# Lifting, swivelling and turning welding positioner

**Who needs it and why**
Shops that weld vehicle cabs and machine frames, by hand or robot. Overhead and upright seams cost time and quality. The welder should bring every seam level, at a good height.

**Work**
- Payload 2,000 kg; work up to 1,500 mm in radius about the turning axis
- Clamping face at least 1 m square; face and sides take 28 mm modular tooling: 28 mm bores and M24 threads, through 25 mm walls
- Stops to set work against, good for a 2 kN push

**Motion**
- Lift: 1,000 mm at 33 mm/s; level face no higher than 800 mm when lowered
- Swivel: endless, 6,000 N·m, 1.5 rpm
- Table: endless, 2,500 N·m, 2.5 rpm
- Loads stay put when power fails

**Site**
- Bolted to a concrete floor; foot within 1.4 × 1.4 m, height under 3.5 m
- Machine under 3.2 t, for the hall crane
- 400 V three-phase, 16 A inlet to IEC 60309
- Indoors, 5 to 40 °C, spatter and grinding dust; electrics IP54
- Welding return 500 A at 60% duty, plug to IEC 60974-12; current must not harm bearings
- Connects to a robot cell's fieldbus and safety circuit

**Business**
- 20 machines a year, built to order
- Works cost below €60,000
- Made by a steel fabricator. Its plate-cutting table ends at 2.5 m, and large machining is hired by the hour. No budget for patterns or moulds.

## Design

**1. What the load does**

Work of 2,000 kg weighs 19.6 kN. The swivel's 6,000 N·m allows its centre of gravity 306 mm off the swivel axis (6,000 / 19,620). The table's 2,500 N·m allows 127 mm off the turning axis. Both limits belong on the rating plate.

I estimate the table at 593 kg, the arm at 716 kg and the carriage at 567 kg. The lift therefore raises 3,876 kg, or 38 kN.

**2. One column and an L-shaped arm**

Work held between two columns would need more than 3 m of clear span, so the foot could not stay within 1.4 m. One column with a cantilevered arm leaves three sides open to crane and robot.

The clamping face lies on the swivel axis. If it stood 200 mm above, work with its centre 300 mm up would need 19.62 × 0.5 = 9.8 kN·m. The arm therefore drops below the axis and carries the table from underneath. Arm and bare table then hang below the axis with about (716 × 0.22 + 593 × 0.07) × 9.81 = 1,950 N·m, so the 306 mm limit holds for work whose centre stands 50 mm or more above the face.

The turning axis stands 1,900 mm ahead of the column and the arm's upright reaches 390 mm forward. Work of full radius passes the upright by 10 mm and its cover's screw heads by 4.8 mm. A hand caught there would be crushed, so near people every axis must run only on the pendant's hold-to-run buttons.

**3. Holding 55 kN·m at the column**

The overhang gives (2,593 × 1.9 + 716 × 0.9) × 9.81 = 55 kN·m.

- **Swivel bearing.** Two bearings on a shaft, 300 mm apart, would see 183 kN each and push the work further out. A four-point slewing ring with a 744 mm raceway takes 68 mm of height; its maker's load curve must still cover 55 kN·m with 32 kN of radial load. Its most loaded M12 screw sees 4 × 55 / (36 × 0.698) = 8.8 kN.
- **Guides.** The cylinder pushes 215 mm behind the column front, so the guides resist about 63 kN·m. Blocks 1,006 mm apart, two at each level, see 31.3 kN, or about 35 kN with the swivel's torque. Size 35 roller blocks are rated at 61 kN running.
- **Floor.** Less the machine's own weight, some 43 kN·m tips the base about its front edge. The four rear anchors, 1,065 mm behind that edge, would see 10 kN each. Four more M20 anchors share it. The floor's strength is still to be asked of the buyer.

**4. Lifting with oil**

A ball screw for 38 kN would need a safety nut, a brake and a costly long screw. One 80 mm cylinder serves the cost aim better. It needs 38,000 / 5,027 = 7.6 MPa, or 76 bar, and is rated at 100. At 10 l/min it rises 33.2 mm/s. The 56 mm rod, pinned over 2,300 mm, buckles near 189 kN. A seat valve on the cylinder holds the load without power. The price is oil near welding, so the cylinder stands inside the column.

**5. One drive design, used twice**

Both rotary axes use the same 18-tooth, module 6 pinion and the same 120:1 bevel reducer, which keeps spares and set-ups few.

| | Swivel | Table |
|---|---|---|
| Ring teeth | 138 | 82 |
| Total ratio | 920 | 547 |
| Motor torque | 9.6 N·m | 7 N·m |
| Output at 85% | 7,500 N·m | 3,250 N·m |
| Speed at 1,500 rpm | 1.63 rpm | 2.74 rpm |
| Reducer load at rating (limit 1,000 N·m) | 783 N·m | 549 N·m |

The loaded ring's friction adds about 0.003 × (4.4 × 55 + 3.8 × 32 × 0.744) = 1.0 kN·m at the swivel: 7,000 of 7,500 N·m, on an estimated 85%, and 913 N·m at the reducer. Holding 6,000 N·m takes 6.5 N·m at the motor, whose spring brake gives 20. The reducer's spigot is 4 mm eccentric. Turning it 8° either way moves the pinion about 0.5 mm and sets the tooth play without fitted parts.

**6. Plate boxes instead of castings**

Twenty machines a year cannot pay for patterns. Column, carriage, arm and table are weldments, mainly of S355.

- **Column:** 7.94 mm side walls and a 4.76 mm back. The walls are longer than the cutting table, so they are butt-welded at 2,407 mm. Ribs tie two box posts to the walls, and the rails lie on bars welded to those posts.
- **Arm:** a folded 7.94 mm trough closed by a deck, 500 × 357 mm. At the upright's front it carries about 43 kN·m, or 29 MPa; the section through the longer hatch, with less moment, comes out about the same. With the arm on edge the load also twists that open section, which is still to be worked out. The weld toes at the knee are estimated below 90 MPa and need a strain-gauge test.
- **Table:** 1,200 × 1,200 × 200 mm, hollow. Its slewing ring stands up inside it, which keeps the arm shallow. The lowest screw heads pass 33 mm above the deck, leaving room for fingers.

**7. Keeping current and spatter out**

Return current through a slewing ring would pit its raceway. At each rotary joint two sprung 300 A brushes press on a copper ring instead. The swivel's ring lies on laminate, and copper posts carry the current of two 50 mm² cables through the arm's root plate.

Slatted aprons close the column's window above and below the carriage. A hood covers the table's gear. The electrical box presses a foam seal against the back wall, and has a gasketed door and filters.

**8. Cables and hoses**

Eight cables hang in a free loop between the column and the carriage. A slip ring in the swivel's centre carries the table's motor and signal lines, so rotation is endless. The pressure hose stays in the column, laid at 100 mm radius.

**Making**

- Plates: laser, plasma or flame cut; the arm's trough and the cabinet folded
- Posts, pads, bars and service props: sawn from stock
- Column, carriage, arm and table: welded, stress-relieved, then machined whole on a hired floor borer, so that rail seats and ring seats are cut after the steel has moved
- Pinions: hobbed from 16MnCr5, case-hardened, ground in the bore
- Apron guides: sawn from HDPE slide profile
- Current rings: copper; brush holders: turned phenolic laminate
- Stops: bright C45 flat bar
- Bought: slewing rings, reducers, motors, rails and blocks, cylinder, power unit, aprons, slip ring, controls

**Assembly**

1. Weld, machine and paint the column; level, grout and anchor it.
2. Fit rails, blocks, buffers and height scale.
3. Fit apron rollers, cabinet, power unit, cylinder and apron guides.
4. Fit the swivel ring and drive to the carriage. Screw the carriage to the blocks, pin the rod and screw on the aprons.
5. Fit the table's ring, drive, hood and faceplate to the arm; bolt the arm to the swivel ring.
6. Fit slip ring and cables, then covers, doors and service props.
7. Bolt the table to the faceplate with eight M16 screws and fit the stops.

**Service:** three rear doors, hatches under the arm, and grease nipples outside the bearings. Oil alone must not hold the arm above a fitter, so two steel props hang on the column's sides. Before anyone reaches under the arm, the lift goes to the top, each prop is stood on the base and screwed to the column's front in place of two strip screws, and the carriage comes down 15 mm onto them. Each prop rests against the heads of the four strip screws left behind it, 3.3 mm off the strip, so its own two screws are tightened only lightly, or they would bend it. A prop of 50.8 × 31.75 × 1,170 mm buckles near 205 kN, so either one alone bears the 38 kN. Retightening the table ring's screws means lifting the table off. The table's floor comes away in halves to empty slag.

**Check against the brief**

| Target | Verdict |
|---|---|
| 2,000 kg | Cylinder and guides bear it within the offsets in 1; slewing rings and hatch section not yet shown, proof load to be tested |
| 1,500 mm radius | Drawn to pass the arm by 4.8 mm at the tightest place, with sag and weld tolerances still to be taken off; tilted work needs height above the floor, see below |
| Face 1 m square, 28 mm tooling | Met, 1.2 m; bores and threads in face and sides |
| Stops, 2 kN | Met; at its tip, with the slot run out, the narrow one sees 2,000 × 325 / 2,366 = 275 MPa; C45 yields at 305 or more |
| Lift 1,000 mm, 33 mm/s | Met, 33.2 mm/s |
| Lowered face 800 mm | Met, 700 mm |
| Swivel and table | Speeds and the table's torque met, as in 5; the swivel's torque hangs on friction and efficiency, to be measured, and needs a larger motor and reducer if short; the swivel turns endlessly only at heights where arm, table and work clear the floor |
| Holding without power | Provided by valve and brakes; to be tested |
| Foot 1.4 × 1.4 m, height 3.5 m | Met, 1.19 × 1.13 m and 3.15 m with lifting rings |
| Under 3.2 t | Met, 2.92 t by the sum of its parts; to be weighed |
| 400 V, 16 A | Met, the motors take 4.7 + 3.5 + 2.6 = 10.8 A together |
| 500 A return | Socket fitted, both bearings bypassed, brushes total 600 A; heating and stray current to be tested |
| IP54, dust, 5 to 40 °C | To be tested; the backs of inlet, main switch, stop button and sockets lie outside the sealed box, behind vented doors, and need covers to IP54 |
| Robot cell | Fieldbus and safety sockets fitted; to be tested |
| €60,000 | Not costed, to be priced before release; served by plate, one shared drive design and the cylinder |

**Weak spots**

- Work of full radius turns on edge only with the axis above 1,500 mm. The bare table's corners need 872 mm. The controller limits the swivel lower down, and the operator must mind the floor. To spare feet, each work's sweep is entered with the job and the controller keeps 120 mm free below it; the two heights then become 1,620 and 992 mm. Tall work needs more to swivel right round: 1 m high at full radius, √(1,500² + 1,000²) = 1,803 mm, past the lift's 1,700 mm. The buyer must still say how tall such work is; to turn it right over, the lift would have to reach higher.
- The arm's root sweeps 657 mm and clears the base by only 18 mm at the lowest working height. Toes would be crushed there: a height switch and a level switch in the safety circuit must keep the arm level below 822 mm (657 + 25 + 120, and 20 for the 0.6 s or so that the lift still sinks at 33 mm/s before its valve shuts). This need is missed: still to be worked out are how far off level the swivel may stop, targets that fail safe, the two-channel circuit and the way out after a trip. Even level it comes down to 72 mm above the base and 100 mm above the floor, enough to crush a foot, so whoever lowers it must have the space beneath in full view.
- The cable loop has no chain to guide it. It must be run over the whole stroke first, and guided if it rubs or snags.

To the buyer: the model that follows doesn't yet have the two switches. They hold up release, and no machine should leave us until they are fitted, and until they, the props and the floor limit set for each work are tried.

design.py (build123d, millimetres) builds the pieces and their assembly, and ends with product, the parts list, where each made piece names the folder of its shop programs. Its other words: bodies: what moves as one, the first standing still; joins: how the copies of a body hold; joints: a tree, each at 0 in the pose drawn; stops: copies that meet at the end of a range; couples: gears, screws, belts and cables; springs: their two ends; cables: drawn only; order: each copy with the way it comes from, and how far; show: about six seconds of the product at work; stands: false if it is held, hung or bolted down; mounted: what a wall, door or bench holds; slings: cloth or cord fast to two bodies; carries: the load of its use; yearly: how many are made in a year; spec: the ratings, loads, sizes and flows of such a product; drives: what moves each axis; tools: tool points with their payload; unit: two parts of one bought reducer or screw. Part 1 of 4:

FILE: design.py
from functools import cache
from math import acos, atan, atan2, cos, degrees, hypot, pi, radians, sin, tan

from build123d import *


# Stock plate, in inch gauges
T2, T3, T5, T6, T8 = 1.9, 3.04, 4.76, 6.35, 7.94
T13, T16, T19, T25, T32, T38, T51 = 12.7, 15.88, 19.05, 25.4, 31.75, 38.1, 50.8
SHEET_BREAK, PLATE_BREAK = 0.3, 0.5  # cut edges that a hand meets are broken at 45 degrees

# Metric screws: pitch, clearance hole, counterbore
PITCH = {3: 0.5, 4: 0.7, 5: 0.8, 6: 1, 8: 1.25, 10: 1.5, 12: 1.75, 16: 2, 20: 2.5, 24: 3}
CLEAR = {3: 3.4, 4: 4.5, 5: 5.5, 6: 6.6, 8: 9, 10: 11, 12: 13.5, 16: 17.5, 20: 22}
COUNTERBORE = {8: (15, 9), 10: (18, 11), 12: (20, 13)}
CLINCH = {4: (5.4, 7.9, 2), 6: (8.7, 11, 4)}  # self-clinching nuts: hole, body, height


def circle_of(count, diameter, start=0):
    return [(diameter / 2 * cos(radians(start + 360 * k / count)), diameter / 2 * sin(radians(start + 360 * k / count))) for k in range(count)]


def mirrored(*points):
    return [(side * x, y) for x, y in points for side in ((-1, 1) if x else (1,))]


def corners(x, y):
    return mirrored((x, -y), (x, y))


def around(centre, points):
    return [(centre[0] + x, centre[1] + y) for x, y in points]


# Axes. The lift carries the deck of the level arm from about 460 to 1460 above the floor; the arm swings clear of the base at every height.
LIFT_LOW, STROKE, LIFT_NOW = 700, 1000, 1350  # heights of the swivel axis
SWIVEL_NOW, TABLE_NOW = 30, -58.5
REACH = 1900  # column front to table axis

# Column
BASE_W, BASE_FRONT, BASE_BACK, BASE_R = 1190, -165, 965, 60
ANCHORS = mirrored((535, 455), (535, 705)) + mirrored((120, 900), (360, 900))
LEVELLERS = mirrored((0, -105), (350, -105))  # their screws come out once the base is grouted
HALF, TOP, DEPTH_FOOT, DEPTH_TOP = 470, 3120, 830, 645
INNER, SKIN = HALF - T8, 3
LEAN = atan((DEPTH_FOOT - DEPTH_TOP) / (TOP - T25))
SEAM = 2407  # the walls are butt-welded here, as they are longer than the cutting table
GUSSET_W, GUSSET_H, GUSSET_Y = 122, 172, (272, 785)
WINDOW_HALF, WINDOW_FOOT, WINDOW_HEAD, STRIP_TOP = 406.5, 163, 2955, 2975
BAR_W, BAR_T, CROSS_H, CROSS_T = 28.575, 12.7, 25.4, 9.525  # tapped bars behind strips and panels
BAR_X, BAR_IN = INNER - BAR_W / 2, INNER - BAR_W
STRIP_HOLES = [157 + 175 * k for k in range(17)]
CROSS_Z, CROSS_HOLES = (131, 3101), (-385, -190, 0, 190, 385)
TOP_PANEL_HOLES = mirrored((BAR_X, 3002), (BAR_X, CROSS_Z[1]), (0, CROSS_Z[1]))
LID_HOLES, RING_HOLES = mirrored((200, 50), (200, 600), (425, 325)), mirrored((436, 55), (436, 595))
POST_W, POST_D, POST_WALL, POST_R, POST_L = 152.4, 76.2, 9.525, 19, 2190  # rail posts
RIB_Z = (205, 915, 1660, 205 + T8 + POST_L)
POST_X, POST_IN, POST_Z = INNER - POST_W / 2, INNER - POST_W, RIB_Z[0] + T8 + POST_L / 2
SERVICE_OPENING, CABINET_OPENING, DOOR_LAP = (620, 560), (500, 530), 30  # in the back wall
DOORS = [(545, SERVICE_OPENING), (1995, SERVICE_OPENING), (1230, CABINET_OPENING)]  # how far up the wall, and size
DOOR_PIN_D, DOOR_PIN_X, HANDLE_HOLES = 8, 160, mirrored((60, 0))  # each door hangs on two pins while its screws are out
FILTER_AT, FILTER_OPENING, GASKET_T, GASKET_SQUEEZE = (0, -170), 125, 2, 0.3
# Switches and sockets on the back wall. Those with a nut: place, hole, neck's thread, depth behind the wall.
# Holes of 22.3 are those of IEC 60947-5-1; the return socket takes a plug to IEC 60974-12.
NECK_UNITS = {"Main switch": ((-385, 1200), 22.3, 22, 65), "Stop button": ((-385, 1400), 22.3, 22, 55), "Fieldbus socket": ((385, 720), 22.3, 22, 25),
              "Return socket": ((385, 420), 31, 30, 40)}
# Those with a flange: place, hole, screws, depth behind the wall, flange, pitch of the screws. The inlet is to IEC 60309-2, the others are M23 connectors.
FLANGE_UNITS = {"Mains inlet": ((-385, 420), 55, 4, 35, 75, 60), "Pendant socket": ((385, 1050), 20, 3, 25, 32, 25), "Cell socket": ((385, 800), 20, 3, 25, 32, 25)}
PANEL_UNITS = {**NECK_UNITS, **FLANGE_UNITS}
PANEL_SCREWS = {name: around(at, corners(pitch / 2, pitch / 2)) for name, (at, *_, pitch) in FLANGE_UNITS.items()}
PENDANT_AT = (400, 1400)
# Two service props hang on the column's sides. In use each stands on the base under a corner of the carriage plate, screwed to two of the edge strip's holes.
# The slots let it stand on its foot, and not hang on its screws. It rests against the heads of the four strip screws left behind it, so its own are tightened only lightly.
PROP_L, PROP_SIDES, PROP_AT = 1170, (-7.8, 43), (580, 40)
PROP_SLOTS = [STRIP_HOLES[k] - T25 for k in (1, 5)]

# Roller guides, size 35, and roll-up aprons. Rails, block pads
# At full load a block bears 35 kN; it is rated at 61 kN running and 119 kN standing.
RAIL_X, RAIL_W, RAIL_H, RAIL_L, BLOCK_H, BLOCK_W, BLOCK_L, BLOCK_TAP = 343, 34, 31, 2160, 48, 100, 114, 15.8
RAIL_HOLES = [40 * (k + 0.5) for k in range(-27, 27)]
BLOCK_Z, BLOCK_HOLES, GREASE_AT, NIPPLE_SUNK = (-385, 621), corners(41, 31) + [(0, -26), (0, 26)], 51, 20
PLATE_BACK, PAD_W, PAD_T = -6, 114.3, 31.75
POCKET_L, POCKET_W, POCKET_R, POCKET_DEPTH = BLOCK_L + 4, BLOCK_W + 0.6, 10, 4  # each block finds its place in a pocket of the pad
PAD_BACK = PLATE_BACK + PAD_T
RAIL_BASE = PAD_BACK - POCKET_DEPTH + BLOCK_H
# Each rail lies on a pad that is welded to its post. Seat, shoulder and the scale's edge are cut in the finished column, with 5 of stock or more on each.
RAIL_BAR, RAIL_STOCK, SHOULDER_H, SHOULDER_AT = (69.85, 25.4), 5, 5, RAIL_W / 2 + 0.1
RAIL_PAD_T = RAIL_BAR[1] - RAIL_STOCK - SHOULDER_H
POST_FRONT = RAIL_BASE + RAIL_PAD_T
POST_BACK = POST_FRONT + POST_D
APRON_HALF, APRON_T, SLAT, APRON_HOLES = 412, 3, 20, (-380, -250, -100, 100, 250, 380)
ROLLER_R, ROLLER_Z, STUB, STUB_X, AXLE_D = 45, (112, 3017), 16, 423, 24
ROLLER_Y = PAD_BACK + ROLLER_R
BRACKET_Y, BRACKET_H, BRACKET_TAB, BRACKET_HOLES = (50, 260), 170, 50, [(y, z) for y in (62, 246) for z in (-75, 75)]
TAB_R, TAB_H, TAB_RELIEF = 10, INNER - APRON_HALF - 1, 10
TAB_ROOT = ROLLER_Y + STUB / 2 + T8 + TAB_R
# The plastic guides grow freely on the steel. Each side has two lengths with a gap between them; the middle screw fixes a length,
# and the outer two are run in just flush and stand in slots
GUIDE_IN, GUIDE_Z, GUIDE_GAP, GUIDE_SLOTS, GUIDE_SCREW_Y = 403, (865, 2265), 6, (-600, 600), SKIN + BAR_T / 2
GUIDE_L, GUIDE_HOLES = GUIDE_Z[1] - GUIDE_Z[0] - GUIDE_GAP, sorted((0, *GUIDE_SLOTS))
GUIDE_SLOT_W, GUIDE_SLIDE, GUIDE_MOUTH = 4.8, 3, 9
GUIDE_SECTION = [(GUIDE_IN, SKIN), (BAR_IN, SKIN), (BAR_IN, 36), (GUIDE_IN, 36), (GUIDE_IN, PAD_BACK + 1.5), (APRON_HALF + 3, PAD_BACK + 1.5),
                 (APRON_HALF + 3, PAD_BACK - APRON_T - 1.5), (GUIDE_IN, PAD_BACK - APRON_T - 1.5)]

# Lift drive, stops and sensors
# Past each end of the stroke the limit switch trips at half of SPARE, the buffers touch at SPARE, and the piston bottoms at OVERRUN.
CYLINDER_Y, FOOT_PIN_Z, CLOSED, SPARE, OVERRUN = 215, 95, 1290, 5, 10
ROD_PIN_Z = FOOT_PIN_Z + CLOSED + OVERRUN - LIFT_LOW
PIN_D, PIN_PLAY, EYE_GAP, LUG_R = 40, 0.05, 30, 50
LUG_BORE = PIN_D + 0.2  # each pair of lugs is welded on a mandrel; the pins stand still, and always bear on one side
PIN_L, PIN_HEAD, PIN_TAP = EYE_GAP + 2 * T25 + 1.2, (52, 6), 20
WASHER_D, WASHER_T = 62, 8
BUFFER_D, BUFFER_H, BUFFER_STUD, BUFFER_AT = 40, 30, 23, mirrored((245, 108))
STOP_H, STOP_REACH = 100, 150
# The scale lies on the inner edge of a rail pad, which is cut in one holding with the shoulder that guides the read head.
SCALE_W, SCALE_T, SCALE_Y, HEAD_H, HEAD_GAP, SHIM_T = 10, 1.5, RAIL_BASE + 6.25, 40, 1, 5
HEAD_AT, HEAD_SCREWS = (SCALE_Y - PLATE_BACK, 25), mirrored((12, 0))
SCALE_X = BUFFER_AT[1][0] + T25 / 2 + SHIM_T + HEAD_H + HEAD_GAP + SCALE_T
RAIL_PAD_IN = SCALE_X - RAIL_X
RAIL_PAD_OUT = RAIL_PAD_IN - RAIL_STOCK + RAIL_BAR[0]
STOP_Z = (RIB_Z[0] + T8 + BUFFER_H - (LIFT_LOW - SPARE), RIB_Z[3] - BUFFER_H - (LIFT_LOW + STROKE + SPARE) - STOP_H)
LIMIT_AT, LIMIT_SCREWS, LIMIT_SET = POST_L / 2 - BUFFER_H - SPARE / 2, (-10, 10), 4  # slots let each switch be set by 4 either way
PUMP_AT, PUMP_HOLES, EARTH_AT = (0, 600), corners(170, 125), (400, 700)
HOSE_BEND = 100  # the pressure hose is a 2SC DN 10 to EN 857

# Cabinet and cable loop
CABINET_W, CABINET_H, CABINET_Y, CABINET_R, CABINET_NOTCH, CORNER_GAP = 580, 620, 555, 2.5, 6, 0.3
RIM_GAP, SEAL_T, SEAL_W = 8, 12, 20  # all round, the cabinet's rim presses 4 deep into the middle of a foam seal on the back wall
CABINET_SPACER = (30, 20)  # the cabinet stands off its rib, so that the seal passes under the lower rim
CABINET_Z, CABINET_FEET = RIB_Z[1] + T8 + CABINET_SPACER[1] + CABINET_H / 2, mirrored((235, 120))
INVERTER_AT, INVERTER_SCREWS = [(-205, 130), (-85, 130), (35, 130)], [(0, -105), (0, 105)]
BOARD_AT, BOARD_W, BOARD_H, BOARD_T, BOARD_HOLES, STANDOFF = (195, 70), 130, 100, 1.6, corners(60, 45), 8
DIN_Y, DIN_L, DIN_HOLES = -150, 520, (-250, 250)
BOARD_INLETS, BOARD_OUTLETS, AMPLIFIER_OUTLET, PLUG_Y = {"brake 1": -42, "brake 2": -16, "supply": 6, "inputs": 36}, (-44, -16, 40), 12, 40
GROMMET_HOLE, GROMMET_Z, GROMMET_TOP, GROMMET_SIDE, RIB_WAYS = 64, 70, (155, 0), -255, mirrored((385, 620))
STAY_W, STAY_AT, CABINET_EARTH_AT = 50, (282, 125), (-150, -280)
RESISTOR_AT, RESISTOR_L, RESISTOR_HOLES = mirrored((215, 677)), 335, mirrored((158.5, 0))
FAN_AT, FAN_BORE, FAN_H, FAN_HOLES, FAN_FILTER_H = (-145, 85), 114, 38, corners(52.5, 52.5), 15
LOOP_X, LOOP_Z, CLAMP_AT = -160, -60, (160, 275)
CLAMP_HALF, CLAMP_OUT, CLAMP_FOOT, CLAMP_SCREWS, CAP_SCREWS = 63, 72, 12, (-72, 72), (-57, 57)
LOOP = {"lower return": (-44, 14), "read head": (-31, 6), "swivel motor": (-19, 12), "upper return": (-3, 14), "swivel encoder": (11, 8),
        "reference": (21, 5), "table motor": (33, 12), "table signals": (46, 8)}  # place in the clamp, diameter

# Carriage
PLATE_HALF, PLATE_FOOT, PLATE_HEAD = 455, -490, 738
PLATE_FRONT = PLATE_BACK - T38
HOUSING_HALF, HOUSING_TOP, HOUSING_WALL = 277, 590, 30
HOUSING_HOLES = mirrored((262, 415), (262, 490), (262, 575), (90, 575))
GUARD_R, GUARD_ARC, LIP_R = 455, 296, 429
APRON_BAR_L, APRON_BAR_H, APRON_BAR_T, APRON_LAP = 790, 50.8, 9.525, 20
COVER_L, COVER_REACH, COVER_R, COVER_SCREW_Y = 802, 40, 2, -18  # an angle clamps each apron and shuts the slot behind the plate
CARRIAGE_EARTH_AT = (70, 60)

# Both rotary joints: a toothed four-point slewing ring, a pinion and a welding-current contact
# Heights are measured from the fixed plate's face.
MODULE, PRESSURE_ANGLE, PINION_TEETH, BACKLASH = 6, 20, 18, 0.16
RING_H, RECESS, RING_STEP, RING_FACE = 68, 4, 10.5, 40
RING_RELIEF, ACCESS_D = 40, 22  # the gear ring's threads begin this deep, for long screws; a hole in the moving plate passes over the inner ring's screws
GAP = RING_H - 2 * RECESS
SWIVEL = dict(teeth=138, race=744, bore=672, land=810, inner=circle_of(36, 698, 5), outer=circle_of(36, 785, 5), dowel=circle_of(1, 785), access=circle_of(1, 698, 90),
              grease=circle_of(1, 698, 130), tooth_grease=circle_of(1, 828, 115), pinion_way=70.5, motor_way=-85, contacts=90, moving_t=T38)
TABLE = dict(teeth=82, race=414, bore=342, land=474, inner=circle_of(24, 368, 7.5), outer=circle_of(24, 455, 7.5), dowel=circle_of(1, 455), access=circle_of(1, 368, 90),
             grease=circle_of(1, 368, 240), tooth_grease=circle_of(1, 492, 135), pinion_way=90, motor_way=90, contacts=0, moving_t=30)
PINION_FOOT, PINION_HUB, PINION_FACE, HUB_D, PINION_FILLET = -15.5, 20, 44, 80, 0.8
SPLINES, SHAFT_D, SPLINE_D, SPLINE_W = 8, 46, 54, 9  # straight-sided spline ISO 14, 8 x 46 x 54, centred on its ground bore
PINION_L, PINION_POCKET = PINION_HUB + PINION_FACE, (64, 8.5)
REDUCER_RATIO, REDUCER_SPIGOT, REDUCER_FLANGE, REDUCER_CIRCLE, INPUT_Z, INPUT_X = 120, 130, (230, 16), 198, -245, 115
# The reducer's spigot is eccentric to its shaft. Turned in its slots, it moves the pinion 0.5 either way, until the teeth have 0.24 of play at the ring's high point.
# The swivel's motor hangs aslant, away from the cylinder: at either end of the slots it passes cylinder, post and ribs by 15 or more.
ECCENTRIC, SLOT_SWING, SLOT_WAYS, REDUCER_TAP = 4, 8, (45, 135, 225, 315), 24
MOTOR_HOLES, SWIVEL_MOTOR_L, TABLE_MOTOR_L, BRAKE_L = corners(58, 58), 200, 170, 55
CURRENT_D, CURRENT_BORE, CURRENT_T, CURRENT_HOLES = 276, 160, 12, circle_of(6, 184)
# The swivel's current ring lies on an insulator. Four of its screws pass the root plate in bushes, two in copper posts that carry the cables from the table.
INSULATOR_D, INSULATOR_BORE, POST_AT, BUSH_AT = 284, 152, CURRENT_HOLES[3::-3], CURRENT_HOLES[1:3] + CURRENT_HOLES[4:]
CURRENT_POST, CURRENT_POST_HOLE, BUSH_HOLE, BUSH_FLANGE = (18, 44), 26, 14.5, (24, 4)
BRUSH_AT, BRUSH_D, STEM_D, BRUSH_PLAY, BRUSH_TAP = mirrored((120, 0)), 32, 16, 0.1, 16
HOLDER_HOLE, HOLDER_D, HOLDER_FLANGE, HOLDER_L, HOLDER_SCREWS = 50, 49.6, (88, 10), 78, [(0, -35), (0, 35)]
# A brush follows 10 of wear, pressing with 69 N new and 34 N worn out. Its lug then lands on the holder's insulating collar, 4.4 above the screws' heads however it is turned.
HOLDER_COLLAR, BRUSH_WEAR = (44, 12), 10
BRUSH_FOOT = -HOLDER_FLANGE[1] - HOLDER_COLLAR[1] - BRUSH_WEAR
SPRING_WIRE, SPRING_D, SPRING_FITTED, SPRING_FREE = 2.5, 31, 40, 60
BRUSH_TIP, BRUSH_GIVE, COLLAR_D = T38 + GAP - CURRENT_T, 5, 24
SWITCH_AT, SWITCH_D = (0, -155), 18
HOLD_DOWN = corners(100, 100)  # the fixed plates are screwed down by these holes while their seats are cut
SLIP_SPIGOT, SLIP_HOLES, TORQUE_HOLES = 80, circle_of(3, 130, 90), [(-75, -15), (-75, 15)]
TANG_D, TANG_W, TANG_L, TANG_PLAY = 26, 20, 14, 1  # the slip ring's shaft floats in a slot of the torque arm

# Arm, measured from the swivel axis with the table level
ROOT_BACK = PLATE_FRONT - GAP
ROOT_T = SWIVEL["moving_t"]
ROOT_FRONT = ROOT_BACK - ROOT_T
ROOT_R, ROOT_CORNER, ROOT_CORNER_R = 425, (250, -553), 50
BEAM_HALF, SEAT_TOP, BEAM_FOOT, BEAM_END, BEVEL, BEND_R = 250, -208, -595, -2135, (50, 80), 18
BEAM_RIM = SEAT_TOP - T38
DECK_TOP = BEAM_RIM + T8  # the table passes 33 above it, which leaves room for fingers
BEAM_TIP, SEAT_R, SEAT_TAIL = BEAM_END + T13, 370, 420
UPRIGHT_FRONT, UPRIGHT_TOP, ARM_EARTH_AT = -390, 262, (0, 165)  # work of 1500 radius passes the upright, its cover and the cover's screws
KNEE_R, KNEE_TOE = 100, 3  # the upright's sides run out along the deck in a curve
FRONT_AT, FRONT_OPENING, OPENING_R, FRONT_HOLES = (0, 78), 236, 30, mirrored((44, -132), (132, -132), (132, 0), (44, 132), (132, 132))
WEB_Z, WEB_W, WEB_L = (-92, 142), 85, 130
TOP_WEB_X = 134
DIAPHRAGM_Y, ARM_WAYS = (UPRIGHT_FRONT + (T13 - T8) / 2, -990), mirrored((0, -315), (120, -315))  # the first stands under the upright's front
HATCHES, HATCH_W = ((-1720, -1050), (-2060, -1780)), 280
HATCH_HOLES = mirrored(*[(157, -1035 - 260 * k) for k in range(5)])
ROOT_HATCH, ROOT_HATCH_W = (-355, -190), 220  # under the ring's eight screws that lie inside the beam
ROOT_HATCH_HOLES = mirrored(*[(ROOT_HATCH_W / 2 + 17, y) for y in (ROOT_HATCH[0] - 10, sum(ROOT_HATCH) / 2, ROOT_HATCH[1] + 10)])
HOOD_R, HOOD_H, HOOD_BORE, HOOD_HOLES = 368, 55, TABLE["land"] + 4, circle_of(6, 680)  # shuts in the table's gear and pinion
PLUG_AT = ((-1395, -282), (-2085, -470))
EAR_AT, EAR_R, EAR_HOLE = mirrored((268, -300)), 42, 32
GREASE_FLANGE_AT, GREASE_FLANGE, GREASE_SPIGOT, GREASE_HOLES = (-92, -332), (86, 10), (30, 10), corners(24, 24)

# Table, measured from the middle of its face. Holes are those of the 28 mm clamping system.
TABLE_HALF, TABLE_H, TOP_T, GRID, SYSTEM_D, SYSTEM_THREAD, MOUTH = 600, 200, 25, 50, 28, 24, 30
THREAD_MOUTH = SYSTEM_THREAD + 2 * PLATE_BREAK
TOP_BORES = [(GRID * i, GRID * j) for i in range(-11, 12, 2) for j in range(-11, 12, 2)]
TOP_THREADS = [(GRID * i, GRID * j) for i in range(-10, 11, 2) for j in range(-10, 11, 2)]
SIDE_GRID = [(i, row) for i in range(-11, 12) for row in (1, 2, 3) if abs(i) != 3 or row == 2]
SIDE_BORES = [(GRID * i, -GRID * row) for i, row in SIDE_GRID if (i + row) % 2 == 0]
SIDE_THREADS = [(GRID * i, -GRID * row) for i, row in SIDE_GRID if (i + row) % 2]
GRID_LINES, LINE_DEPTH, TOP_CHAMFER = [GRID * i for i in range(-10, 11, 2)], 0.3, 1.5  # scribed lines to set work by
# Each half of the floor is screwed down beside the split. It passes 6 above the seat plate, and sags 1 by its weight and 1.7 under 5 kg of slag.
GUARD_SCREWS, GUARD_HOLE = [x for x, _ in mirrored((25, 0), (225, 0), (475, 0))], 2 * HOOD_R + 20
FACEPLATE_D, FACEPLATE_HOLES = 580, corners(250, 50) + corners(50, 250)
FACEPLATE_T, HUB_T, TABLE_RIB_T = TABLE["moving_t"], 19, T13  # faceplate and hub are faced from thicker plate
FACEPLATE_TOP = SEAT_TOP + GAP + FACEPLATE_T
HUB_TOP, HUB_VENTS, TABLE_RIB_AT, NOTCH_HALF = FACEPLATE_TOP + HUB_T, corners(90, 90), 175, 340
SPIGOT_SHANK, SPIGOT_HEAD, SPIGOT_L, DOWEL_AT = 60, 70, (22, 18), (0, 265)
WORK_STOP = dict(width=50.8, length=400, slot=(75, 175), holes=(225, 275, 325, 375), at=(-450, -175))
SLOT_W, FOOT_HOLE = SYSTEM_D + 0.8, (25, 0)
WIDE_STOP = dict(width=88.9, length=350, slot=(25, 200), holes=(275, 325), at=(400, -125))
CAB_BOLTS = corners(400, 400)


# ---------------------------------------------------------------- shared features

UP = (Align.CENTER, Align.CENTER, Align.MIN)
BELOW = Plane((0, 0, 0), (1, 0, 0), (0, 0, -1))


def drill(points, d, z=0, depth=None, plane=Plane.XY):
    """Plain holes; those at a screw's own diameter are tapped."""
    with Locations(*[plane.location * Pos(x, y, z) for x, y in points]):
        Hole(d / 2, depth)


def tap_blind(points, d, z, depth, plane=Plane.XY):
    drill(points, d, z, depth, plane)
    drill(points, round(d - PITCH[d], 1), z, depth + 3 * PITCH[d], plane)


def counterbore(points, d, z):
    with Locations(*[(x, y, z) for x, y in points]):
        CounterBoreHole(CLEAR[d] / 2, COUNTERBORE[d][0] / 2, COUNTERBORE[d][1])


def countersink(points, d, mouth, z, plane=Plane.XY):
    with Locations(*[plane.location * Pos(x, y, z) for x, y in points]):
        CounterSinkHole(d / 2, mouth / 2, counter_sink_angle=90)


def seat_bore(points, d, z=0):
    """A bore with a lead-in, from the underside or from the top face at z."""
    countersink(points if z else [(x, -y) for x, y in points], d, d + 2, z, Plane.XY if z else BELOW)


def break_edges(part, size, sides=(0, -1)):
    """A chamfer round the outline and the openings of the lower (0) and the upper (-1) face; round holes are left."""
    faces = [part.faces().filter_by(Plane.XY).sort_by(Axis.Z)[side] for side in sides]
    chamfer([edge for face in faces for wire in face.wires() if len(wire.edges()) > 1 for edge in wire.edges()], size)


def break_mouths(part, d):
    """A chamfer on the holes of that diameter in the upper face."""
    chamfer([e for e in part.edges().filter_by(GeomType.CIRCLE).group_by(Axis.Z)[-1] if abs(2 * e.radius - d) < 0.01], PLATE_BREAK)


def block(x, y, z, mode=Mode.ADD):
    """A box between two values on each axis."""
    with Locations((x[0], y[0], z[0])):
        Box(x[1] - x[0], y[1] - y[0], z[1] - z[0], align=Align.MIN, mode=mode)


def boss(d, z0, z1, at=(0, 0), plane=Plane.XY, mode=Mode.ADD):
    with Locations(plane.location * Pos(*at, z0)):
        Cylinder(d / 2, z1 - z0, align=UP, mode=mode)


def outline(*points, plane=Plane.XY):
    """A polygon; a third number at a corner is its radius."""
    with BuildSketch(plane) as sketch:
        Polygon(*[p[:2] for p in points], align=None)
        for x, y, r in (p for p in points if len(p) == 3):
            fillet(sketch.vertices().sort_by_distance((x, y, 0))[0], r)
    face = sketch.sketch.face()
    return face if face.normal_at().dot(plane.z_dir) > 0 else -face


def symmetric(*right):
    """The corners of a right half, and their mirror image."""
    return [*right, *[(-p[0], *p[1:]) for p in reversed(right)]]


def window(x, y, r):
    """A round-cornered opening in the sketch at hand."""
    with Locations(((x[0] + x[1]) / 2, (y[0] + y[1]) / 2)):
        RectangleRounded(x[1] - x[0], y[1] - y[0], r, mode=Mode.SUBTRACT)


def turned(*profile):
    """A round body about Z through (radius, z) points."""
    revolve(outline(*profile, plane=Plane.XZ), Axis.Z)


def ring_seat(inside, outside, z):
    """The seat that centres a ring."""
    with BuildSketch(Plane.XY.offset(z)) as seat:
        Circle(outside / 2)
        Circle(inside / 2, mode=Mode.SUBTRACT)
    extrude(seat.sketch, RECESS, both=True, mode=Mode.SUBTRACT)


def flange(middle, way, width, height, t, r):
    """A flange folded up from the edge through middle; way is the outward direction in degrees."""
    out = Vector(cos(radians(way)), sin(radians(way)))
    section = outline((0, 0), (r + t, 0, r + t - 0.001), (r + t, height), (r, height), (r, t, r - 0.001), (0, t), plane=Plane(middle, out, out.cross(Vector(0, 0, 1))))
    extrude(section, width / 2, both=True)


def gear_outline(teeth, thinner):
    """Involute teeth with the first one on +X."""
    pitch = MODULE * teeth / 2
    base, tip, root = pitch * cos(radians(PRESSURE_ANGLE)), pitch + MODULE, pitch - 1.25 * MODULE
    involute = lambda r: tan(acos(min(base / r, 1))) - acos(min(base / r, 1))
    half = lambda r: (pi * MODULE / 2 - thinner) / (2 * pitch) + involute(pitch) - involute(r)
    at = lambda r, a: Vector(r * cos(a), r * sin(a))
    start, step = max(base, root), 2 * pi / teeth
    radii = [start + (tip - start) * (k / 5) ** 1.5 for k in range(6)]
    fillet_w = 0.39 * MODULE / root * (root < base)  # the hob leaves this round at the root of a pinion
    edges = []
    for a in (step * k for k in range(teeth)):
        for side in (-1, 1):
            flank = [at(r, a + side * half(r)) for r in radii]
            foot = [at(base - (base - root) * sin(k * pi / 10), a + side * (half(base) + fillet_w * (1 - cos(k * pi / 10)))) for k in range(6)]
            edges += [Edge.make_spline(flank), Edge.make_spline(foot)] if fillet_w else [Edge.make_three_point_arc(flank[0], flank[3], flank[5])]
        edges.append(Edge.make_three_point_arc(at(tip, a - half(tip)), at(tip, a), at(tip, a + half(tip))))
        edges.append(Edge.make_three_point_arc(at(root, a + half(start) + fillet_w), at(root, a + step / 2), at(root, a + step - half(start) - fillet_w)))
    return Face(Wire(edges))


def back_y(z):
    """The inner face of the leaning back wall."""
    return DEPTH_FOOT - (z - T25) * tan(LEAN) - T5 / cos(LEAN)


def up_back(z):
    """How far up the back wall that height lies."""
    return (z - T25) / cos(LEAN)


def pinion_at(joint):
    return circle_of(1, MODULE * (joint["teeth"] + PINION_TEETH), joint["pinion_way"])[0]


def spigot_at(joint):
    """The middle of the reducer's spigot."""
    return around(pinion_at(joint), circle_of(1, 2 * ECCENTRIC, joint["motor_way"] + 90))[0]


def reducer_holes(joint):
    return [p for way in SLOT_WAYS for p in around(spigot_at(joint), circle_of(1, REDUCER_CIRCLE, joint["motor_way"] + way))]


def door_holes(opening):
    return mirrored(*[(x, y * (opening[1] + DOOR_LAP) / 2) for x in (0, (opening[0] + DOOR_LAP) / 2) for y in (-1, 0, 1) if x or y])


def door_pins(opening):
    return mirrored((DOOR_PIN_X, (opening[1] + DOOR_LAP) / 2))


def contact(joint, points):
    """Points of the brush and switch pattern, as it is turned on that joint."""
    a = radians(joint["contacts"])
    return [(x * cos(a) - y * sin(a), x * sin(a) + y * cos(a)) for x, y in points]


def fixed_side(joint):
    """Seats and holes in the plate that carries a joint's inner ring, reducer, brushes and switch."""
    ring_seat(joint["bore"] - 0.1, joint["race"], T38)
    drill(joint["inner"], 12)
    tap_blind([(x, -y) for x, y in reducer_holes(joint)], 12, 0, REDUCER_TAP, BELOW)
    seat_bore([spigot_at(joint)], REDUCER_SPIGOT)
    seat_bore(contact(joint, BRUSH_AT), HOLDER_HOLE)
    drill(HOLD_DOWN, CLEAR[6])
    drill(contact(joint, [SWITCH_AT]), SWITCH_D)
    drill(joint["grease"] + joint["tooth_grease"], 8)  # to the inner ring's grease port, and to the teeth
    tap_blind([(x, -y) for at in BRUSH_AT for x, y in contact(joint, around(at, HOLDER_SCREWS))], 6, 0, 16, BELOW)


def moving_side(joint):
    """Seat and holes in the plate that a joint's gear ring and reference screw turn with."""
    ring_seat(joint["race"], joint["land"] + 0.1, 0)
    counterbore(joint["outer"], 12, joint["moving_t"])
    drill(joint["dowel"], 13)  # the seat centres the ring; the dowel only clocks it
    drill(joint["access"], ACCESS_D)
    drill(contact(joint, [SWITCH_AT]), 8)


# ---------------------------------------------------------------- column

@cache
def make_base_plate():
    with BuildPart() as part:
        with BuildSketch():
            with Locations((0, (BASE_FRONT + BASE_BACK) / 2)):
                RectangleRounded(BASE_W, BASE_BACK - BASE_FRONT, BASE_R)
            for x, y in (((-430, 430), (340, 790)), ((-430, -120), (40, 290)), ((120, 430), (40, 290))):
                window(x, y, 60)  # for grout and floor ducts
        extrude(amount=T25)
        break_edges(part, PLATE_BREAK, [-1])
        drill(ANCHORS, CLEAR[20])
        drill(LEVELLERS, 24)
    return part.part


@cache
def make_gusset():
    with BuildPart() as part:
        extrude(outline((0, 0), (GUSSET_W, 0), (GUSSET_W, 12), (12, GUSSET_H), (0, GUSSET_H)), T19)
        drill([(46, 52)], 50)  # lashing hole
    return part.part


def rear_edge(*heights):
    """Points on a side wall's leaning edge."""
    return [(back_y(z) + T5 / cos(LEAN), z) for z in heights]


def side_wall(z0, z1, roller_z):
    with BuildPart() as part:
        extrude(outline((SKIN, z0), *rear_edge(z0, z1), (SKIN, z1)), T8)
        chamfer(part.edges().filter_by(Axis.Z, reverse=True).sort_by(Axis.X)[-2:], PLATE_BREAK)  # the column's rear corner, left or right
        drill(around((0, roller_z), BRACKET_HOLES), CLEAR[8])
    return part.part


@cache
def make_lower_side_wall():
    with BuildPart() as part:
        add(side_wall(T25, SEAM, ROLLER_Z[0]))
        drill([(PROP_AT[0], PROP_AT[1] + z) for z in PROP_SLOTS], 6)
    return part.part


@cache
def make_upper_side_wall():
    return side_wall(SEAM, TOP, ROLLER_Z[1])


@cache
def make_lower_back_wall():
    with BuildPart() as part:
        with BuildSketch():
            add(outline(*symmetric((INNER, 0.4), (INNER, up_back(SEAM)))))
            for y, (w, h) in DOORS:
                window((-w / 2, w / 2), (y - h / 2, y + h / 2), 30)
        extrude(amount=T5)
        break_edges(part, PLATE_BREAK, [-1])
        drill([p for y, opening in DOORS for p in around((0, y), door_holes(opening))], 6)
        drill([p for y, opening in DOORS for p in around((0, y), door_pins(opening))], DOOR_PIN_D)
        for name, (at, hole, d, *_) in PANEL_UNITS.items():
            drill([at], hole)
            if name in PANEL_SCREWS:
                drill(PANEL_SCREWS[name], d)
    return part.part


@cache
def make_upper_back_wall():
    with BuildPart() as part:
        extrude(outline(*symmetric((INNER, up_back(SEAM)), (INNER, up_back(TOP)))), T5)
        break_edges(part, PLATE_BREAK, [-1])
    return part.part


@cache
def make_floor_rib():
    with BuildPart() as part:
        with BuildSketch():
            add(outline(*symmetric((INNER, POST_FRONT), (INNER, back_y(RIB_Z[0] + T8)))))
            window((-300, 300), (CYLINDER_Y - 70, 420), 30)
            window((-120, 120), (480, 740), 30)
        extrude(amount=T8)
        break_edges(part, PLATE_BREAK)
        drill(BUFFER_AT + around(PUMP_AT, PUMP_HOLES), 8)
        drill([EARTH_AT], 6)
    return part.part


def rib_outline(z, band, ears=False):
    """A U that ties the posts, the side walls and the back wall."""
    rear = back_y(z + T8)
    front = [(200, POST_BACK), (200, POST_FRONT), (INNER, POST_FRONT)] if ears else [(INNER, POST_BACK)]
    return outline(*symmetric((POST_IN + 10, rear - band, 50), (POST_IN + 10, POST_BACK), *front, (INNER, rear)))


@cache
def make_cabinet_rib():
    with BuildPart() as part:
        extrude(rib_outline(RIB_Z[1], 200), T8)
        drill(around((0, CABINET_Y), CABINET_FEET), 8)
        drill(RIB_WAYS, GROMMET_HOLE)
    return part.part


@cache
def make_middle_rib():
    with BuildPart() as part:
        extrude(rib_outline(RIB_Z[2], 85), T8)
        drill([p for at in RESISTOR_AT for p in around(at, RESISTOR_HOLES)], 5)
    return part.part


@cache
def make_cabinet_stay():
    with BuildPart() as part:
        top = RIB_Z[2] - CABINET_Z - STAY_AT[0]
        extrude(outline(*symmetric((STAY_W / 2, -20, 10), (STAY_W / 2, top))), T6)
        drill([(0, 0)], 6)
    return part.part


@cache
def make_head_rib():
    with BuildPart() as part:
        extrude(rib_outline(RIB_Z[3], 80, ears=True), T8)
        drill(BUFFER_AT, 8)
    return part.part


@cache
def make_top_frame():
    with BuildPart() as part:
        with BuildSketch():
            add(outline(*symmetric((INNER, SKIN + BAR_T), (INNER, back_y(TOP)))))
            window((-400, 400), (75, 575), 50)
        extrude(amount=T16)
        drill(LID_HOLES, 6)
        drill(RING_HOLES, 16)
    return part.part


@cache
def make_rail_post():
    with BuildPart() as part:
        with BuildSketch(Plane.YZ):
            RectangleRounded(POST_W, POST_D, POST_R)
            RectangleRounded(POST_W - 2 * POST_WALL, POST_D - 2 * POST_WALL, POST_R - POST_WALL, mode=Mode.SUBTRACT)
        extrude(amount=POST_L / 2, both=True)
        drill([(x, RAIL_X - POST_X) for x in RAIL_HOLES], 8, POST_D / 2, POST_WALL + 2)  # tapped together with the pad
        drill([(end * LIMIT_AT + x, 0) for end in (-1, 1) for x in LIMIT_SCREWS], 5, POST_W / 2, POST_WALL + 2, Plane.XZ)
    return part.part


@cache
def make_rail_pad():
    with BuildPart() as part:
        extrude(outline((RAIL_PAD_IN, -RAIL_PAD_T), (RAIL_PAD_OUT, -RAIL_PAD_T), (RAIL_PAD_OUT, SHOULDER_H), (SHOULDER_AT, SHOULDER_H), (SHOULDER_AT, 0), (RAIL_PAD_IN, 0),
                        plane=Plane.YZ), RAIL_L / 2, both=True)
        drill([(x, 0) for x in RAIL_HOLES], 8)
    return part.part


@cache
def make_front_bar():
    with BuildPart() as part:
        block((T25, TOP), (-BAR_W / 2, BAR_W / 2), (-BAR_T / 2, BAR_T / 2))
        drill([(z, 0) for z in STRIP_HOLES + [z for x, z in TOP_PANEL_HOLES if x > 0]], 6)
        tap_blind([(middle + z, 0) for middle in GUIDE_Z for z in GUIDE_HOLES], 4, BAR_W / 2, 11, Plane.XZ)
    return part.part


@cache
def make_cross_bar():
    with BuildPart() as part:
        Box(2 * BAR_IN, CROSS_H, CROSS_T)
        drill([(x, 0) for x in CROSS_HOLES], 6)
    return part.part


@cache
def make_clevis_lug():
    with BuildPart() as part:
        height = FOOT_PIN_Z - T25
        extrude(outline(*symmetric((LUG_R + 10, -height), (LUG_R, LUG_R, 40))), T25)
        seat_bore([(0, 0)], LUG_BORE)
    return part.part


@cache
def make_edge_strip():
    with BuildPart() as part:
        block((T25 + 0.5, STRIP_TOP), (WINDOW_HALF - BAR_X, HALF - BAR_X), (-SKIN / 2, SKIN / 2))
        drill([(z, 0) for z in STRIP_HOLES], CLEAR[6])
    return part.part


@cache
def make_bottom_panel():
    with BuildPart() as part:
        extrude(outline(*symmetric((WINDOW_HALF - 0.5, T25 + 0.5), (WINDOW_HALF - 0.5, WINDOW_FOOT))), T3)
        break_edges(part, SHEET_BREAK)
        drill([(x, CROSS_Z[0]) for x in CROSS_HOLES], CLEAR[6])
    return part.part


@cache
def make_top_panel():
    with BuildPart() as part:
        extrude(outline(*symmetric((WINDOW_HALF - 0.5, WINDOW_HEAD), (WINDOW_HALF - 0.5, STRIP_TOP + 0.5), (HALF, STRIP_TOP + 0.5), (HALF, TOP - 0.5))), T3)
        break_edges(part, SHEET_BREAK)
        drill(TOP_PANEL_HOLES, CLEAR[6])
    return part.part


@cache
def make_lid():
    with BuildPart() as part:
        extrude(outline(*symmetric((HALF + 2, -2, 4), (HALF + 2, DEPTH_TOP + 8, 4))), T2)
        break_edges(part, SHEET_BREAK)
        drill(LID_HOLES, CLEAR[6])
        drill(RING_HOLES, CLEAR[16])
    return part.part


def door_leaf(opening, t):
    """A sheet that laps over that opening, with the holes for its screws and pins."""
    with BuildSketch() as leaf:
        RectangleRounded(opening[0] + 2 * DOOR_LAP, opening[1] + 2 * DOOR_LAP, 15)
    extrude(leaf.sketch, t)
    drill(door_holes(opening), CLEAR[6])
    drill(door_pins(opening), DOOR_PIN_D + 1)


@cache
def make_service_door():
    with BuildPart() as part:
        door_leaf(SERVICE_OPENING, T2)
        with BuildSketch(), Locations((0, -190), (0, 190)), GridLocations(170, 20, 3, 4):
            SlotOverall(140, 5)  # vents
        extrude(amount=T2, mode=Mode.SUBTRACT)
        break_edges(part, SHEET_BREAK)
        drill(HANDLE_HOLES, CLEAR[6])
    return part.part


@cache
def make_cabinet_door():
    with BuildPart() as part:
        door_leaf(CABINET_OPENING, T2)
        break_edges(part, SHEET_BREAK)
        with BuildSketch(), Locations(FILTER_AT):
            RectangleRounded(FILTER_OPENING, FILTER_OPENING, 2)
        extrude(amount=T2, mode=Mode.SUBTRACT)
        drill(HANDLE_HOLES, CLEAR[6])
    return part.part


@cache
def make_door_gasket():
    with BuildPart() as part:
        door_leaf(CABINET_OPENING, GASKET_T)
        with BuildSketch():
            RectangleRounded(*CABINET_OPENING, 30)
        extrude(amount=GASKET_T, mode=Mode.SUBTRACT)
    return part.part


@cache
def make_cabinet_seal():
    width, height = CABINET_W - T2, (CABINET_H - T2) / cos(LEAN)  # the middle of the rim
    with BuildPart() as part:
        with BuildSketch():
            RectangleRounded(width + SEAL_W, height + SEAL_W, 3)
            RectangleRounded(width - SEAL_W, height - SEAL_W, 3, mode=Mode.SUBTRACT)
        extrude(amount=SEAL_T)
    return part.part


@cache
def make_apron_guide():
    with BuildPart() as part:
        extrude(outline(*GUIDE_SECTION), GUIDE_L / 2, both=True)
        with BuildSketch(Plane.YZ.offset(GUIDE_IN)), Locations(*[(GUIDE_SCREW_Y, z) for z in GUIDE_SLOTS]):
            SlotCenterToCenter(2 * GUIDE_SLIDE, GUIDE_SLOT_W, rotation=90)
        extrude(amount=BAR_IN - GUIDE_IN, mode=Mode.SUBTRACT)
        chamfer([e for face in part.faces().group_by(Axis.X)[0] for wire in face.inner_wires() for e in wire.edges()], (GUIDE_MOUTH - GUIDE_SLOT_W) / 2)
        countersink([(-GUIDE_SCREW_Y, 0)], CLEAR[4], GUIDE_MOUTH, -GUIDE_IN, Plane((0, 0, 0), (0, -1, 0), (-1, 0, 0)))
    return part.part


def bracket_plate():
    """With a relief on each side of the tab."""
    half, wide, deep = BRACKET_TAB / 2, BRACKET_TAB / 2 + TAB_RELIEF, TAB_ROOT + TAB_RELIEF
    with BuildSketch() as sketch:
        with Locations((sum(BRACKET_Y) / 2, 0)):
            RectangleRounded(BRACKET_Y[1] - BRACKET_Y[0], BRACKET_H, 5)
        add(outline((0, -wide), (deep, -wide), (deep, -half), (TAB_ROOT, -half), (TAB_ROOT, half), (deep, half), (deep, wide), (0, wide)), mode=Mode.SUBTRACT)
    return sketch.sketch


@cache
def make_service_prop():
    with BuildPart() as part:
        block((0, PROP_L), PROP_SIDES, (0, T32))
        with BuildSketch(), Locations(*[(z, 0) for z in PROP_SLOTS]):
            SlotCenterToCenter(6, CLEAR[6])
        extrude(amount=T32, mode=Mode.SUBTRACT)
        break_edges(part, PLATE_BREAK)
    return part.part


@cache
def make_roller_bracket():
    with BuildPart() as part:
        extrude(bracket_plate(), T8)
        flange((TAB_ROOT, 0, 0), 180, BRACKET_TAB, TAB_H, T8, TAB_R)
        drill(BRACKET_HOLES, 8)
        drill([(0, INNER - STUB_X)], 6, ROLLER_Y + STUB / 2, T8 + 1, Plane.YZ)
    return part.part


@cache
def make_cylinder_pin():
    r, (head_d, head_t) = (PIN_D - PIN_PLAY) / 2, PIN_HEAD
    with BuildPart() as part:
        turned((0, -head_t), (head_d / 2 - 1, -head_t), (head_d / 2, 1 - head_t), (head_d / 2, 0), (r, 0), (r, PIN_L - 1.5), (r - 1.5, PIN_L), (0, PIN_L))
        tap_blind([(0, 0)], 10, PIN_L, PIN_TAP)
    return part.part


@cache
def make_end_washer():
    r = WASHER_D / 2
    with BuildPart() as part:
        turned((0, 0), (r, 0), (r, WASHER_T - 1), (r - 1, WASHER_T), (0, WASHER_T))
        countersink([(0, 0)], CLEAR[10], 22.4, WASHER_T)
    return part.part


INVERTER_HOLES, DIN_RAIL_HOLES = [p for at in INVERTER_AT for p in around(at, INVERTER_SCREWS)], [(x, DIN_Y) for x in DIN_HOLES]
CLAMP_HOLES = around(CLAMP_AT, [(x, 0) for x in CLAMP_SCREWS])


def rim(y):
    """The cabinet's depth at y above its middle: its rim follows the leaning back wall."""
    return back_y(CABINET_Z + y) - RIM_GAP - CABINET_Y


def cabinet_side(z0, grow=0):
    """A side of the cabinet as (y, z), from z0 up to the rim; above the corner's relief it reaches out to meet the top and the bottom."""
    narrow, wide, knee = CABINET_H / 2 - CABINET_R - T2 - CABINET_NOTCH / 2, CABINET_H / 2 - T2 - CORNER_GAP, CABINET_R + T2 + 3 + grow
    return [(-narrow, z0), (narrow, z0), (narrow, knee), (wide, knee), (wide, rim(wide) + grow), (-wide, rim(-wide) + grow), (-wide, knee), (-narrow, knee)]


def cabinet_end(side, z0, grow=0):
    """The top (1) or the bottom (-1) of the cabinet as (x, z)."""
    narrow, wide, knee = CABINET_W / 2 - CABINET_R - T2 - CABINET_NOTCH / 2, CABINET_W / 2 - T2, CABINET_R + T2 + 3 + grow
    return symmetric((narrow, z0), (narrow, knee), (wide, knee), (wide, rim(side * CABINET_H / 2) + grow))

@cache
def make_cabinet():
    """Its corners are welded shut. With the back wall, the door and the two filters it is closed to IP54."""
    x, y = CABINET_W / 2 - CABINET_R - T2, CABINET_H / 2 - CABINET_R - T2
    with BuildPart() as part:
        block((-x, x), (-y, y), (0, T2))
        for middle, way, width in (((x, 0), 0, 2 * y), ((0, y), 90, 2 * x), ((-x, 0), 180, 2 * y), ((0, -y), 270, 2 * x)):
            flange((*middle, 0), way, width - CABINET_NOTCH, CABINET_R + T2 + 2, T2, CABINET_R)
        for side in (-1, 1):
            extrude(outline(*cabinet_side(CABINET_R + T2 + 1), plane=Plane.YZ.offset(side * (CABINET_W - T2) / 2)), T2 / 2, both=True)
            extrude(outline(*cabinet_end(side, CABINET_R + T2 + 1), plane=Plane.XZ.offset(-side * (CABINET_H - T2) / 2)), T2 / 2, both=True)
        drill(INVERTER_HOLES + DIN_RAIL_HOLES + CLAMP_HOLES, CLINCH[4][0])
        drill([CABINET_EARTH_AT], CLINCH[6][0])
        drill(around(BOARD_AT, BOARD_HOLES), 4.2)
        drill([STAY_AT], CLEAR[6], plane=Plane.YZ)
        drill(CABINET_FEET, CLEAR[8], CABINET_H / 2, 5, Plane.XZ)
        drill([(x, GROMMET_Z) for x in GROMMET_TOP], GROMMET_HOLE, -CABINET_H / 2, 5, Plane.XZ)
        drill([FAN_AT], FAN_BORE, -CABINET_H / 2, 5, Plane.XZ)
        drill(around(FAN_AT, FAN_HOLES), CLINCH[4][0], -CABINET_H / 2, 5, Plane.XZ)
        drill([(GROMMET_SIDE, GROMMET_Z)], GROMMET_HOLE, plane=Plane.YZ)
    return part.part


def cable_grooves():
    for x, d in LOOP.values():
        drill([(x, CLAMP_OUT)], d - 0.5)


@cache
def make_cable_clamp():
    foot = CLAMP_SCREWS[1] + 8
    with BuildPart() as part:
        extrude(outline(*symmetric((foot, 0), (foot, CLAMP_FOOT), (CLAMP_HALF, CLAMP_FOOT, 3), (CLAMP_HALF, CLAMP_OUT))), T13)
        cable_grooves()
        drill([(x, T13 / 2) for x in CLAMP_SCREWS], CLEAR[4], plane=Plane.XZ)
        tap_blind([(x, -T13 / 2) for x in CAP_SCREWS], 4, CLAMP_OUT, 16, Plane((0, 0, 0), (1, 0, 0), (0, 1, 0)))
    return part.part


@cache
def make_clamp_cap():
    with BuildPart() as part:
        block((-CLAMP_HALF, CLAMP_HALF), (CLAMP_OUT, CLAMP_OUT + CLAMP_FOOT), (0, T13))
        cable_grooves()
        drill([(x, T13 / 2) for x in CAP_SCREWS], CLEAR[4], plane=Plane.XZ)
    return part.part


@cache
def make_driver_board():
    with BuildPart() as part:
        with BuildSketch():
            Rectangle(BOARD_W, BOARD_H)
        extrude(amount=BOARD_T)
        drill(BOARD_HOLES, 3.2)
    return part.part


# ---------------------------------------------------------------- carriage

BLOCK_AT = mirrored(*[(RAIL_X, z) for z in BLOCK_Z])
BLOCK_SCREWS = [p for at in BLOCK_AT for p in around(at, BLOCK_HOLES)]
BLOCK_GREASE = [(x, z + (GREASE_AT if z > 0 else -GREASE_AT)) for x, z in BLOCK_AT]


@cache
def make_carriage_plate():
    with BuildPart() as part:
        extrude(outline(*symmetric((PLATE_HALF, PLATE_FOOT, 8), (PLATE_HALF, PLATE_HEAD, 8))), T38)
        break_edges(part, PLATE_BREAK)
        counterbore(BLOCK_SCREWS, 10, T38)
        drill(BLOCK_GREASE, CLEAR[8])
        drill(BLOCK_GREASE, COUNTERBORE[10][0], T38, NIPPLE_SUNK)
        break_mouths(part, COUNTERBORE[10][0])
        fixed_side(SWIVEL)
        drill([(0, 0)], 70)  # for the slip ring's cables
        tap_blind(TORQUE_HOLES, 6, T38, 14)
        tap_blind([(x, -y) for x, y in [CARRIAGE_EARTH_AT]], 6, 0, 14, BELOW)
        tap_blind([(LOOP_X + x, -LOOP_Z) for x in CLAMP_SCREWS], 4, 0, 10, BELOW)
    return part.part


@cache
def make_block_pad():
    with BuildPart() as part:
        block((PLATE_FOOT, PLATE_HEAD), (-PAD_W / 2, PAD_W / 2), (-PAD_T / 2, PAD_T / 2))
        with BuildSketch(Plane.XY.offset(PAD_T / 2)), Locations(*[(z, 0) for z in BLOCK_Z]):  # the blocks' seats, all four cut in one plane
            RectangleRounded(POCKET_L, POCKET_W, POCKET_R)
        extrude(amount=-POCKET_DEPTH, mode=Mode.SUBTRACT)
        chamfer([e for wire in part.faces().sort_by(Axis.Z)[-1].inner_wires() for e in wire.edges()], 1)
        drill([(z, x - RAIL_X) for x, z in BLOCK_SCREWS if x > 0], CLEAR[10])
        drill([(z, 0) for x, z in BLOCK_GREASE if x > 0], CLEAR[8])
        for end, way in ((PLATE_FOOT, -1), (PLATE_HEAD, 1)):
            tap_blind([(0, PAD_T / 2 - APRON_T + COVER_SCREW_Y)], 6, 0, 12, Plane((end, 0, 0), (0, way, 0), (way, 0, 0)))
    return part.part


@cache
def make_apron_cover():
    with BuildPart() as part:
        block((-COVER_L / 2, COVER_L / 2), (-COVER_REACH, -COVER_R - T2), (0, T2))
        flange((0, -COVER_R - T2, 0), 90, COVER_L, APRON_LAP, T2, COVER_R)
        lengthwise = part.edges().filter_by(Axis.X)
        chamfer([lengthwise.group_by(Axis.Y)[0].sort_by(Axis.Z)[-1], lengthwise.group_by(Axis.Z)[-1].sort_by(Axis.Y)[0]], SHEET_BREAK)
        drill([(x, APRON_LAP / 2) for x in APRON_HOLES], CLEAR[6], plane=Plane.XZ)
        drill(mirrored((RAIL_X, COVER_SCREW_Y)), CLEAR[6])
    return part.part


@cache
def make_apron_bar():
    with BuildPart() as part:
        Box(APRON_BAR_L, APRON_BAR_H, APRON_BAR_T)
        drill([(x, (APRON_BAR_H - APRON_LAP) / 2) for x in APRON_HOLES], 6)
    return part.part


@cache
def make_cheek():
    reach = CYLINDER_Y - PLATE_BACK
    with BuildPart() as part:
        extrude(outline((-reach, -225), (-reach + 50, -225), (-66, -120), (-66, -58, 10), (LUG_R, -58, 15), (LUG_R, LUG_R, 40), (-70, LUG_R, 40), (-reach + 50, -55), (-reach, -55)), T25)
        seat_bore([(0, 0)], LUG_BORE)
    return part.part


@cache
def make_stop_lug():
    with BuildPart() as part:
        extrude(outline((0, 0), (STOP_REACH, 0, 5), (STOP_REACH, STOP_H, 5), (0, STOP_H)), T25)
        drill(around(HEAD_AT, HEAD_SCREWS), CLEAR[6])
    return part.part


@cache
def make_pinion_housing():
    inner = HOUSING_HALF - HOUSING_WALL
    with BuildPart() as part:
        with BuildSketch():
            add(outline(*symmetric((HOUSING_HALF, 0), (HOUSING_HALF, HOUSING_TOP, 8))))
            window((-inner, inner), (-100, HOUSING_TOP - HOUSING_WALL), 15)
            Circle(GUARD_R, mode=Mode.SUBTRACT)
        extrude(amount=T51)
        break_edges(part, PLATE_BREAK, [-1])
        tap_blind(HOUSING_HOLES, 6, T51, 12)
    return part.part


@cache
def make_pinion_cover():
    with BuildPart() as part:
        with BuildSketch():
            add(outline(*symmetric((HOUSING_HALF - 2, 0), (HOUSING_HALF - 2, HOUSING_TOP - 2, 6))))
            Circle(LIP_R, mode=Mode.SUBTRACT)
        extrude(amount=T3)
        break_edges(part, SHEET_BREAK)
        drill(HOUSING_HOLES, CLEAR[6])
    return part.part


@cache
def make_guard_band():
    with BuildPart() as part:
        with BuildSketch(Plane.YZ.offset(0)):
            Rectangle(T51, T3, align=(Align.MIN, Align.MIN))
        revolve(axis=Axis((0, 0, GUARD_R), (0, -1, 0)), revolution_arc=GUARD_ARC)
    return part.part


@cache
def make_guard_lip():
    with BuildPart() as part:
        with BuildSketch():
            Circle(GUARD_R)
            Circle(LIP_R, mode=Mode.SUBTRACT)
            Rectangle(2 * HOUSING_HALF - 2, GUARD_R, align=(Align.CENTER, Align.MIN), mode=Mode.SUBTRACT)  # here the pinion's cover is the lip
        extrude(amount=T3)
        break_edges(part, SHEET_BREAK)
    return part.part


@cache
def make_torque_arm():
    with BuildPart() as part:
        with BuildSketch():
            add(outline((-88, -27, 8), (48, -27, 8), (48, 27, 8), (-88, 27, 8)))
            RectangleRounded(TANG_W + TANG_PLAY, TANG_D + 6, 2, mode=Mode.SUBTRACT)
        extrude(amount=T3)
        drill(TORQUE_HOLES, CLEAR[6])
    return part.part


# ---------------------------------------------------------------- pieces of both rotary joints

def spline_section():
    """The spline's grooves, with a radius in the corners of each."""
    groove = [(SHAFT_D / 2 - 3, -SPLINE_W / 2), (SPLINE_D / 2 + 0.2, -SPLINE_W / 2, 0.5), (SPLINE_D / 2 + 0.2, SPLINE_W / 2, 0.5), (SHAFT_D / 2 - 3, SPLINE_W / 2)]
    return outline(*[(x * c - y * s, x * s + y * c, *r) for c, s in circle_of(SPLINES, 2) for x, y, *r in groove])


@cache
def make_pinion():
    pocket_d, pocket_h = PINION_POCKET
    with BuildPart() as part:
        turned((0, 0), (HUB_D / 2 - 1, 0), (HUB_D / 2, 1), (HUB_D / 2, PINION_HUB), (0, PINION_HUB))
        extrude(Pos(0, 0, PINION_HUB) * gear_outline(PINION_TEETH, BACKLASH), PINION_FACE, dir=(0, 0, 1))
        seat_bore([(0, 0)], SHAFT_D)
        drill([(0, 0)], pocket_d, PINION_L, pocket_h)
        for d, z in ((HUB_D, PINION_HUB), (pocket_d, PINION_L - pocket_h)):
            fillet([e for e in part.edges().filter_by(GeomType.CIRCLE) if abs(2 * e.radius - d) + abs(e.arc_center.Z - z) < 0.01], PINION_FILLET)
        extrude(spline_section(), PINION_L, mode=Mode.SUBTRACT)
    return part.part


@cache
def make_current_ring():
    with BuildPart() as part:
        turned((CURRENT_BORE / 2, 0), (CURRENT_D / 2, 0), (CURRENT_D / 2, CURRENT_T - 1), (CURRENT_D / 2 - 1, CURRENT_T), (CURRENT_BORE / 2, CURRENT_T))
        countersink(CURRENT_HOLES, CLEAR[8], 18, CURRENT_T)
    return part.part


@cache
def make_ring_insulator():
    with BuildPart() as part:
        boss(INSULATOR_D - 1, 0, RECESS)
        drill([(0, 0)], INSULATOR_BORE + 1)
        drill(BUSH_AT, CLEAR[8])
        drill(POST_AT, CURRENT_POST[0] + 1)
    return part.part


@cache
def make_ring_bush():
    (flange_d, flange_t), r, length = BUSH_FLANGE, BUSH_HOLE / 2 - 0.25, ROOT_T - RECESS - 0.6
    with BuildPart() as part:
        turned((0, -flange_t), (flange_d / 2, -flange_t), (flange_d / 2, 0), (r, 0), (r, length - 0.5), (r - 0.5, length), (0, length))
        drill([(0, 0)], CLEAR[8])
    return part.part


@cache
def make_current_post():
    r, length = CURRENT_POST[0] / 2, CURRENT_POST[1]
    with BuildPart() as part:
        turned((0, 0), (r, 0), (r, length - 0.5), (r - 0.5, length), (0, length))
        drill([(0, 0)], CLEAR[8])
    return part.part
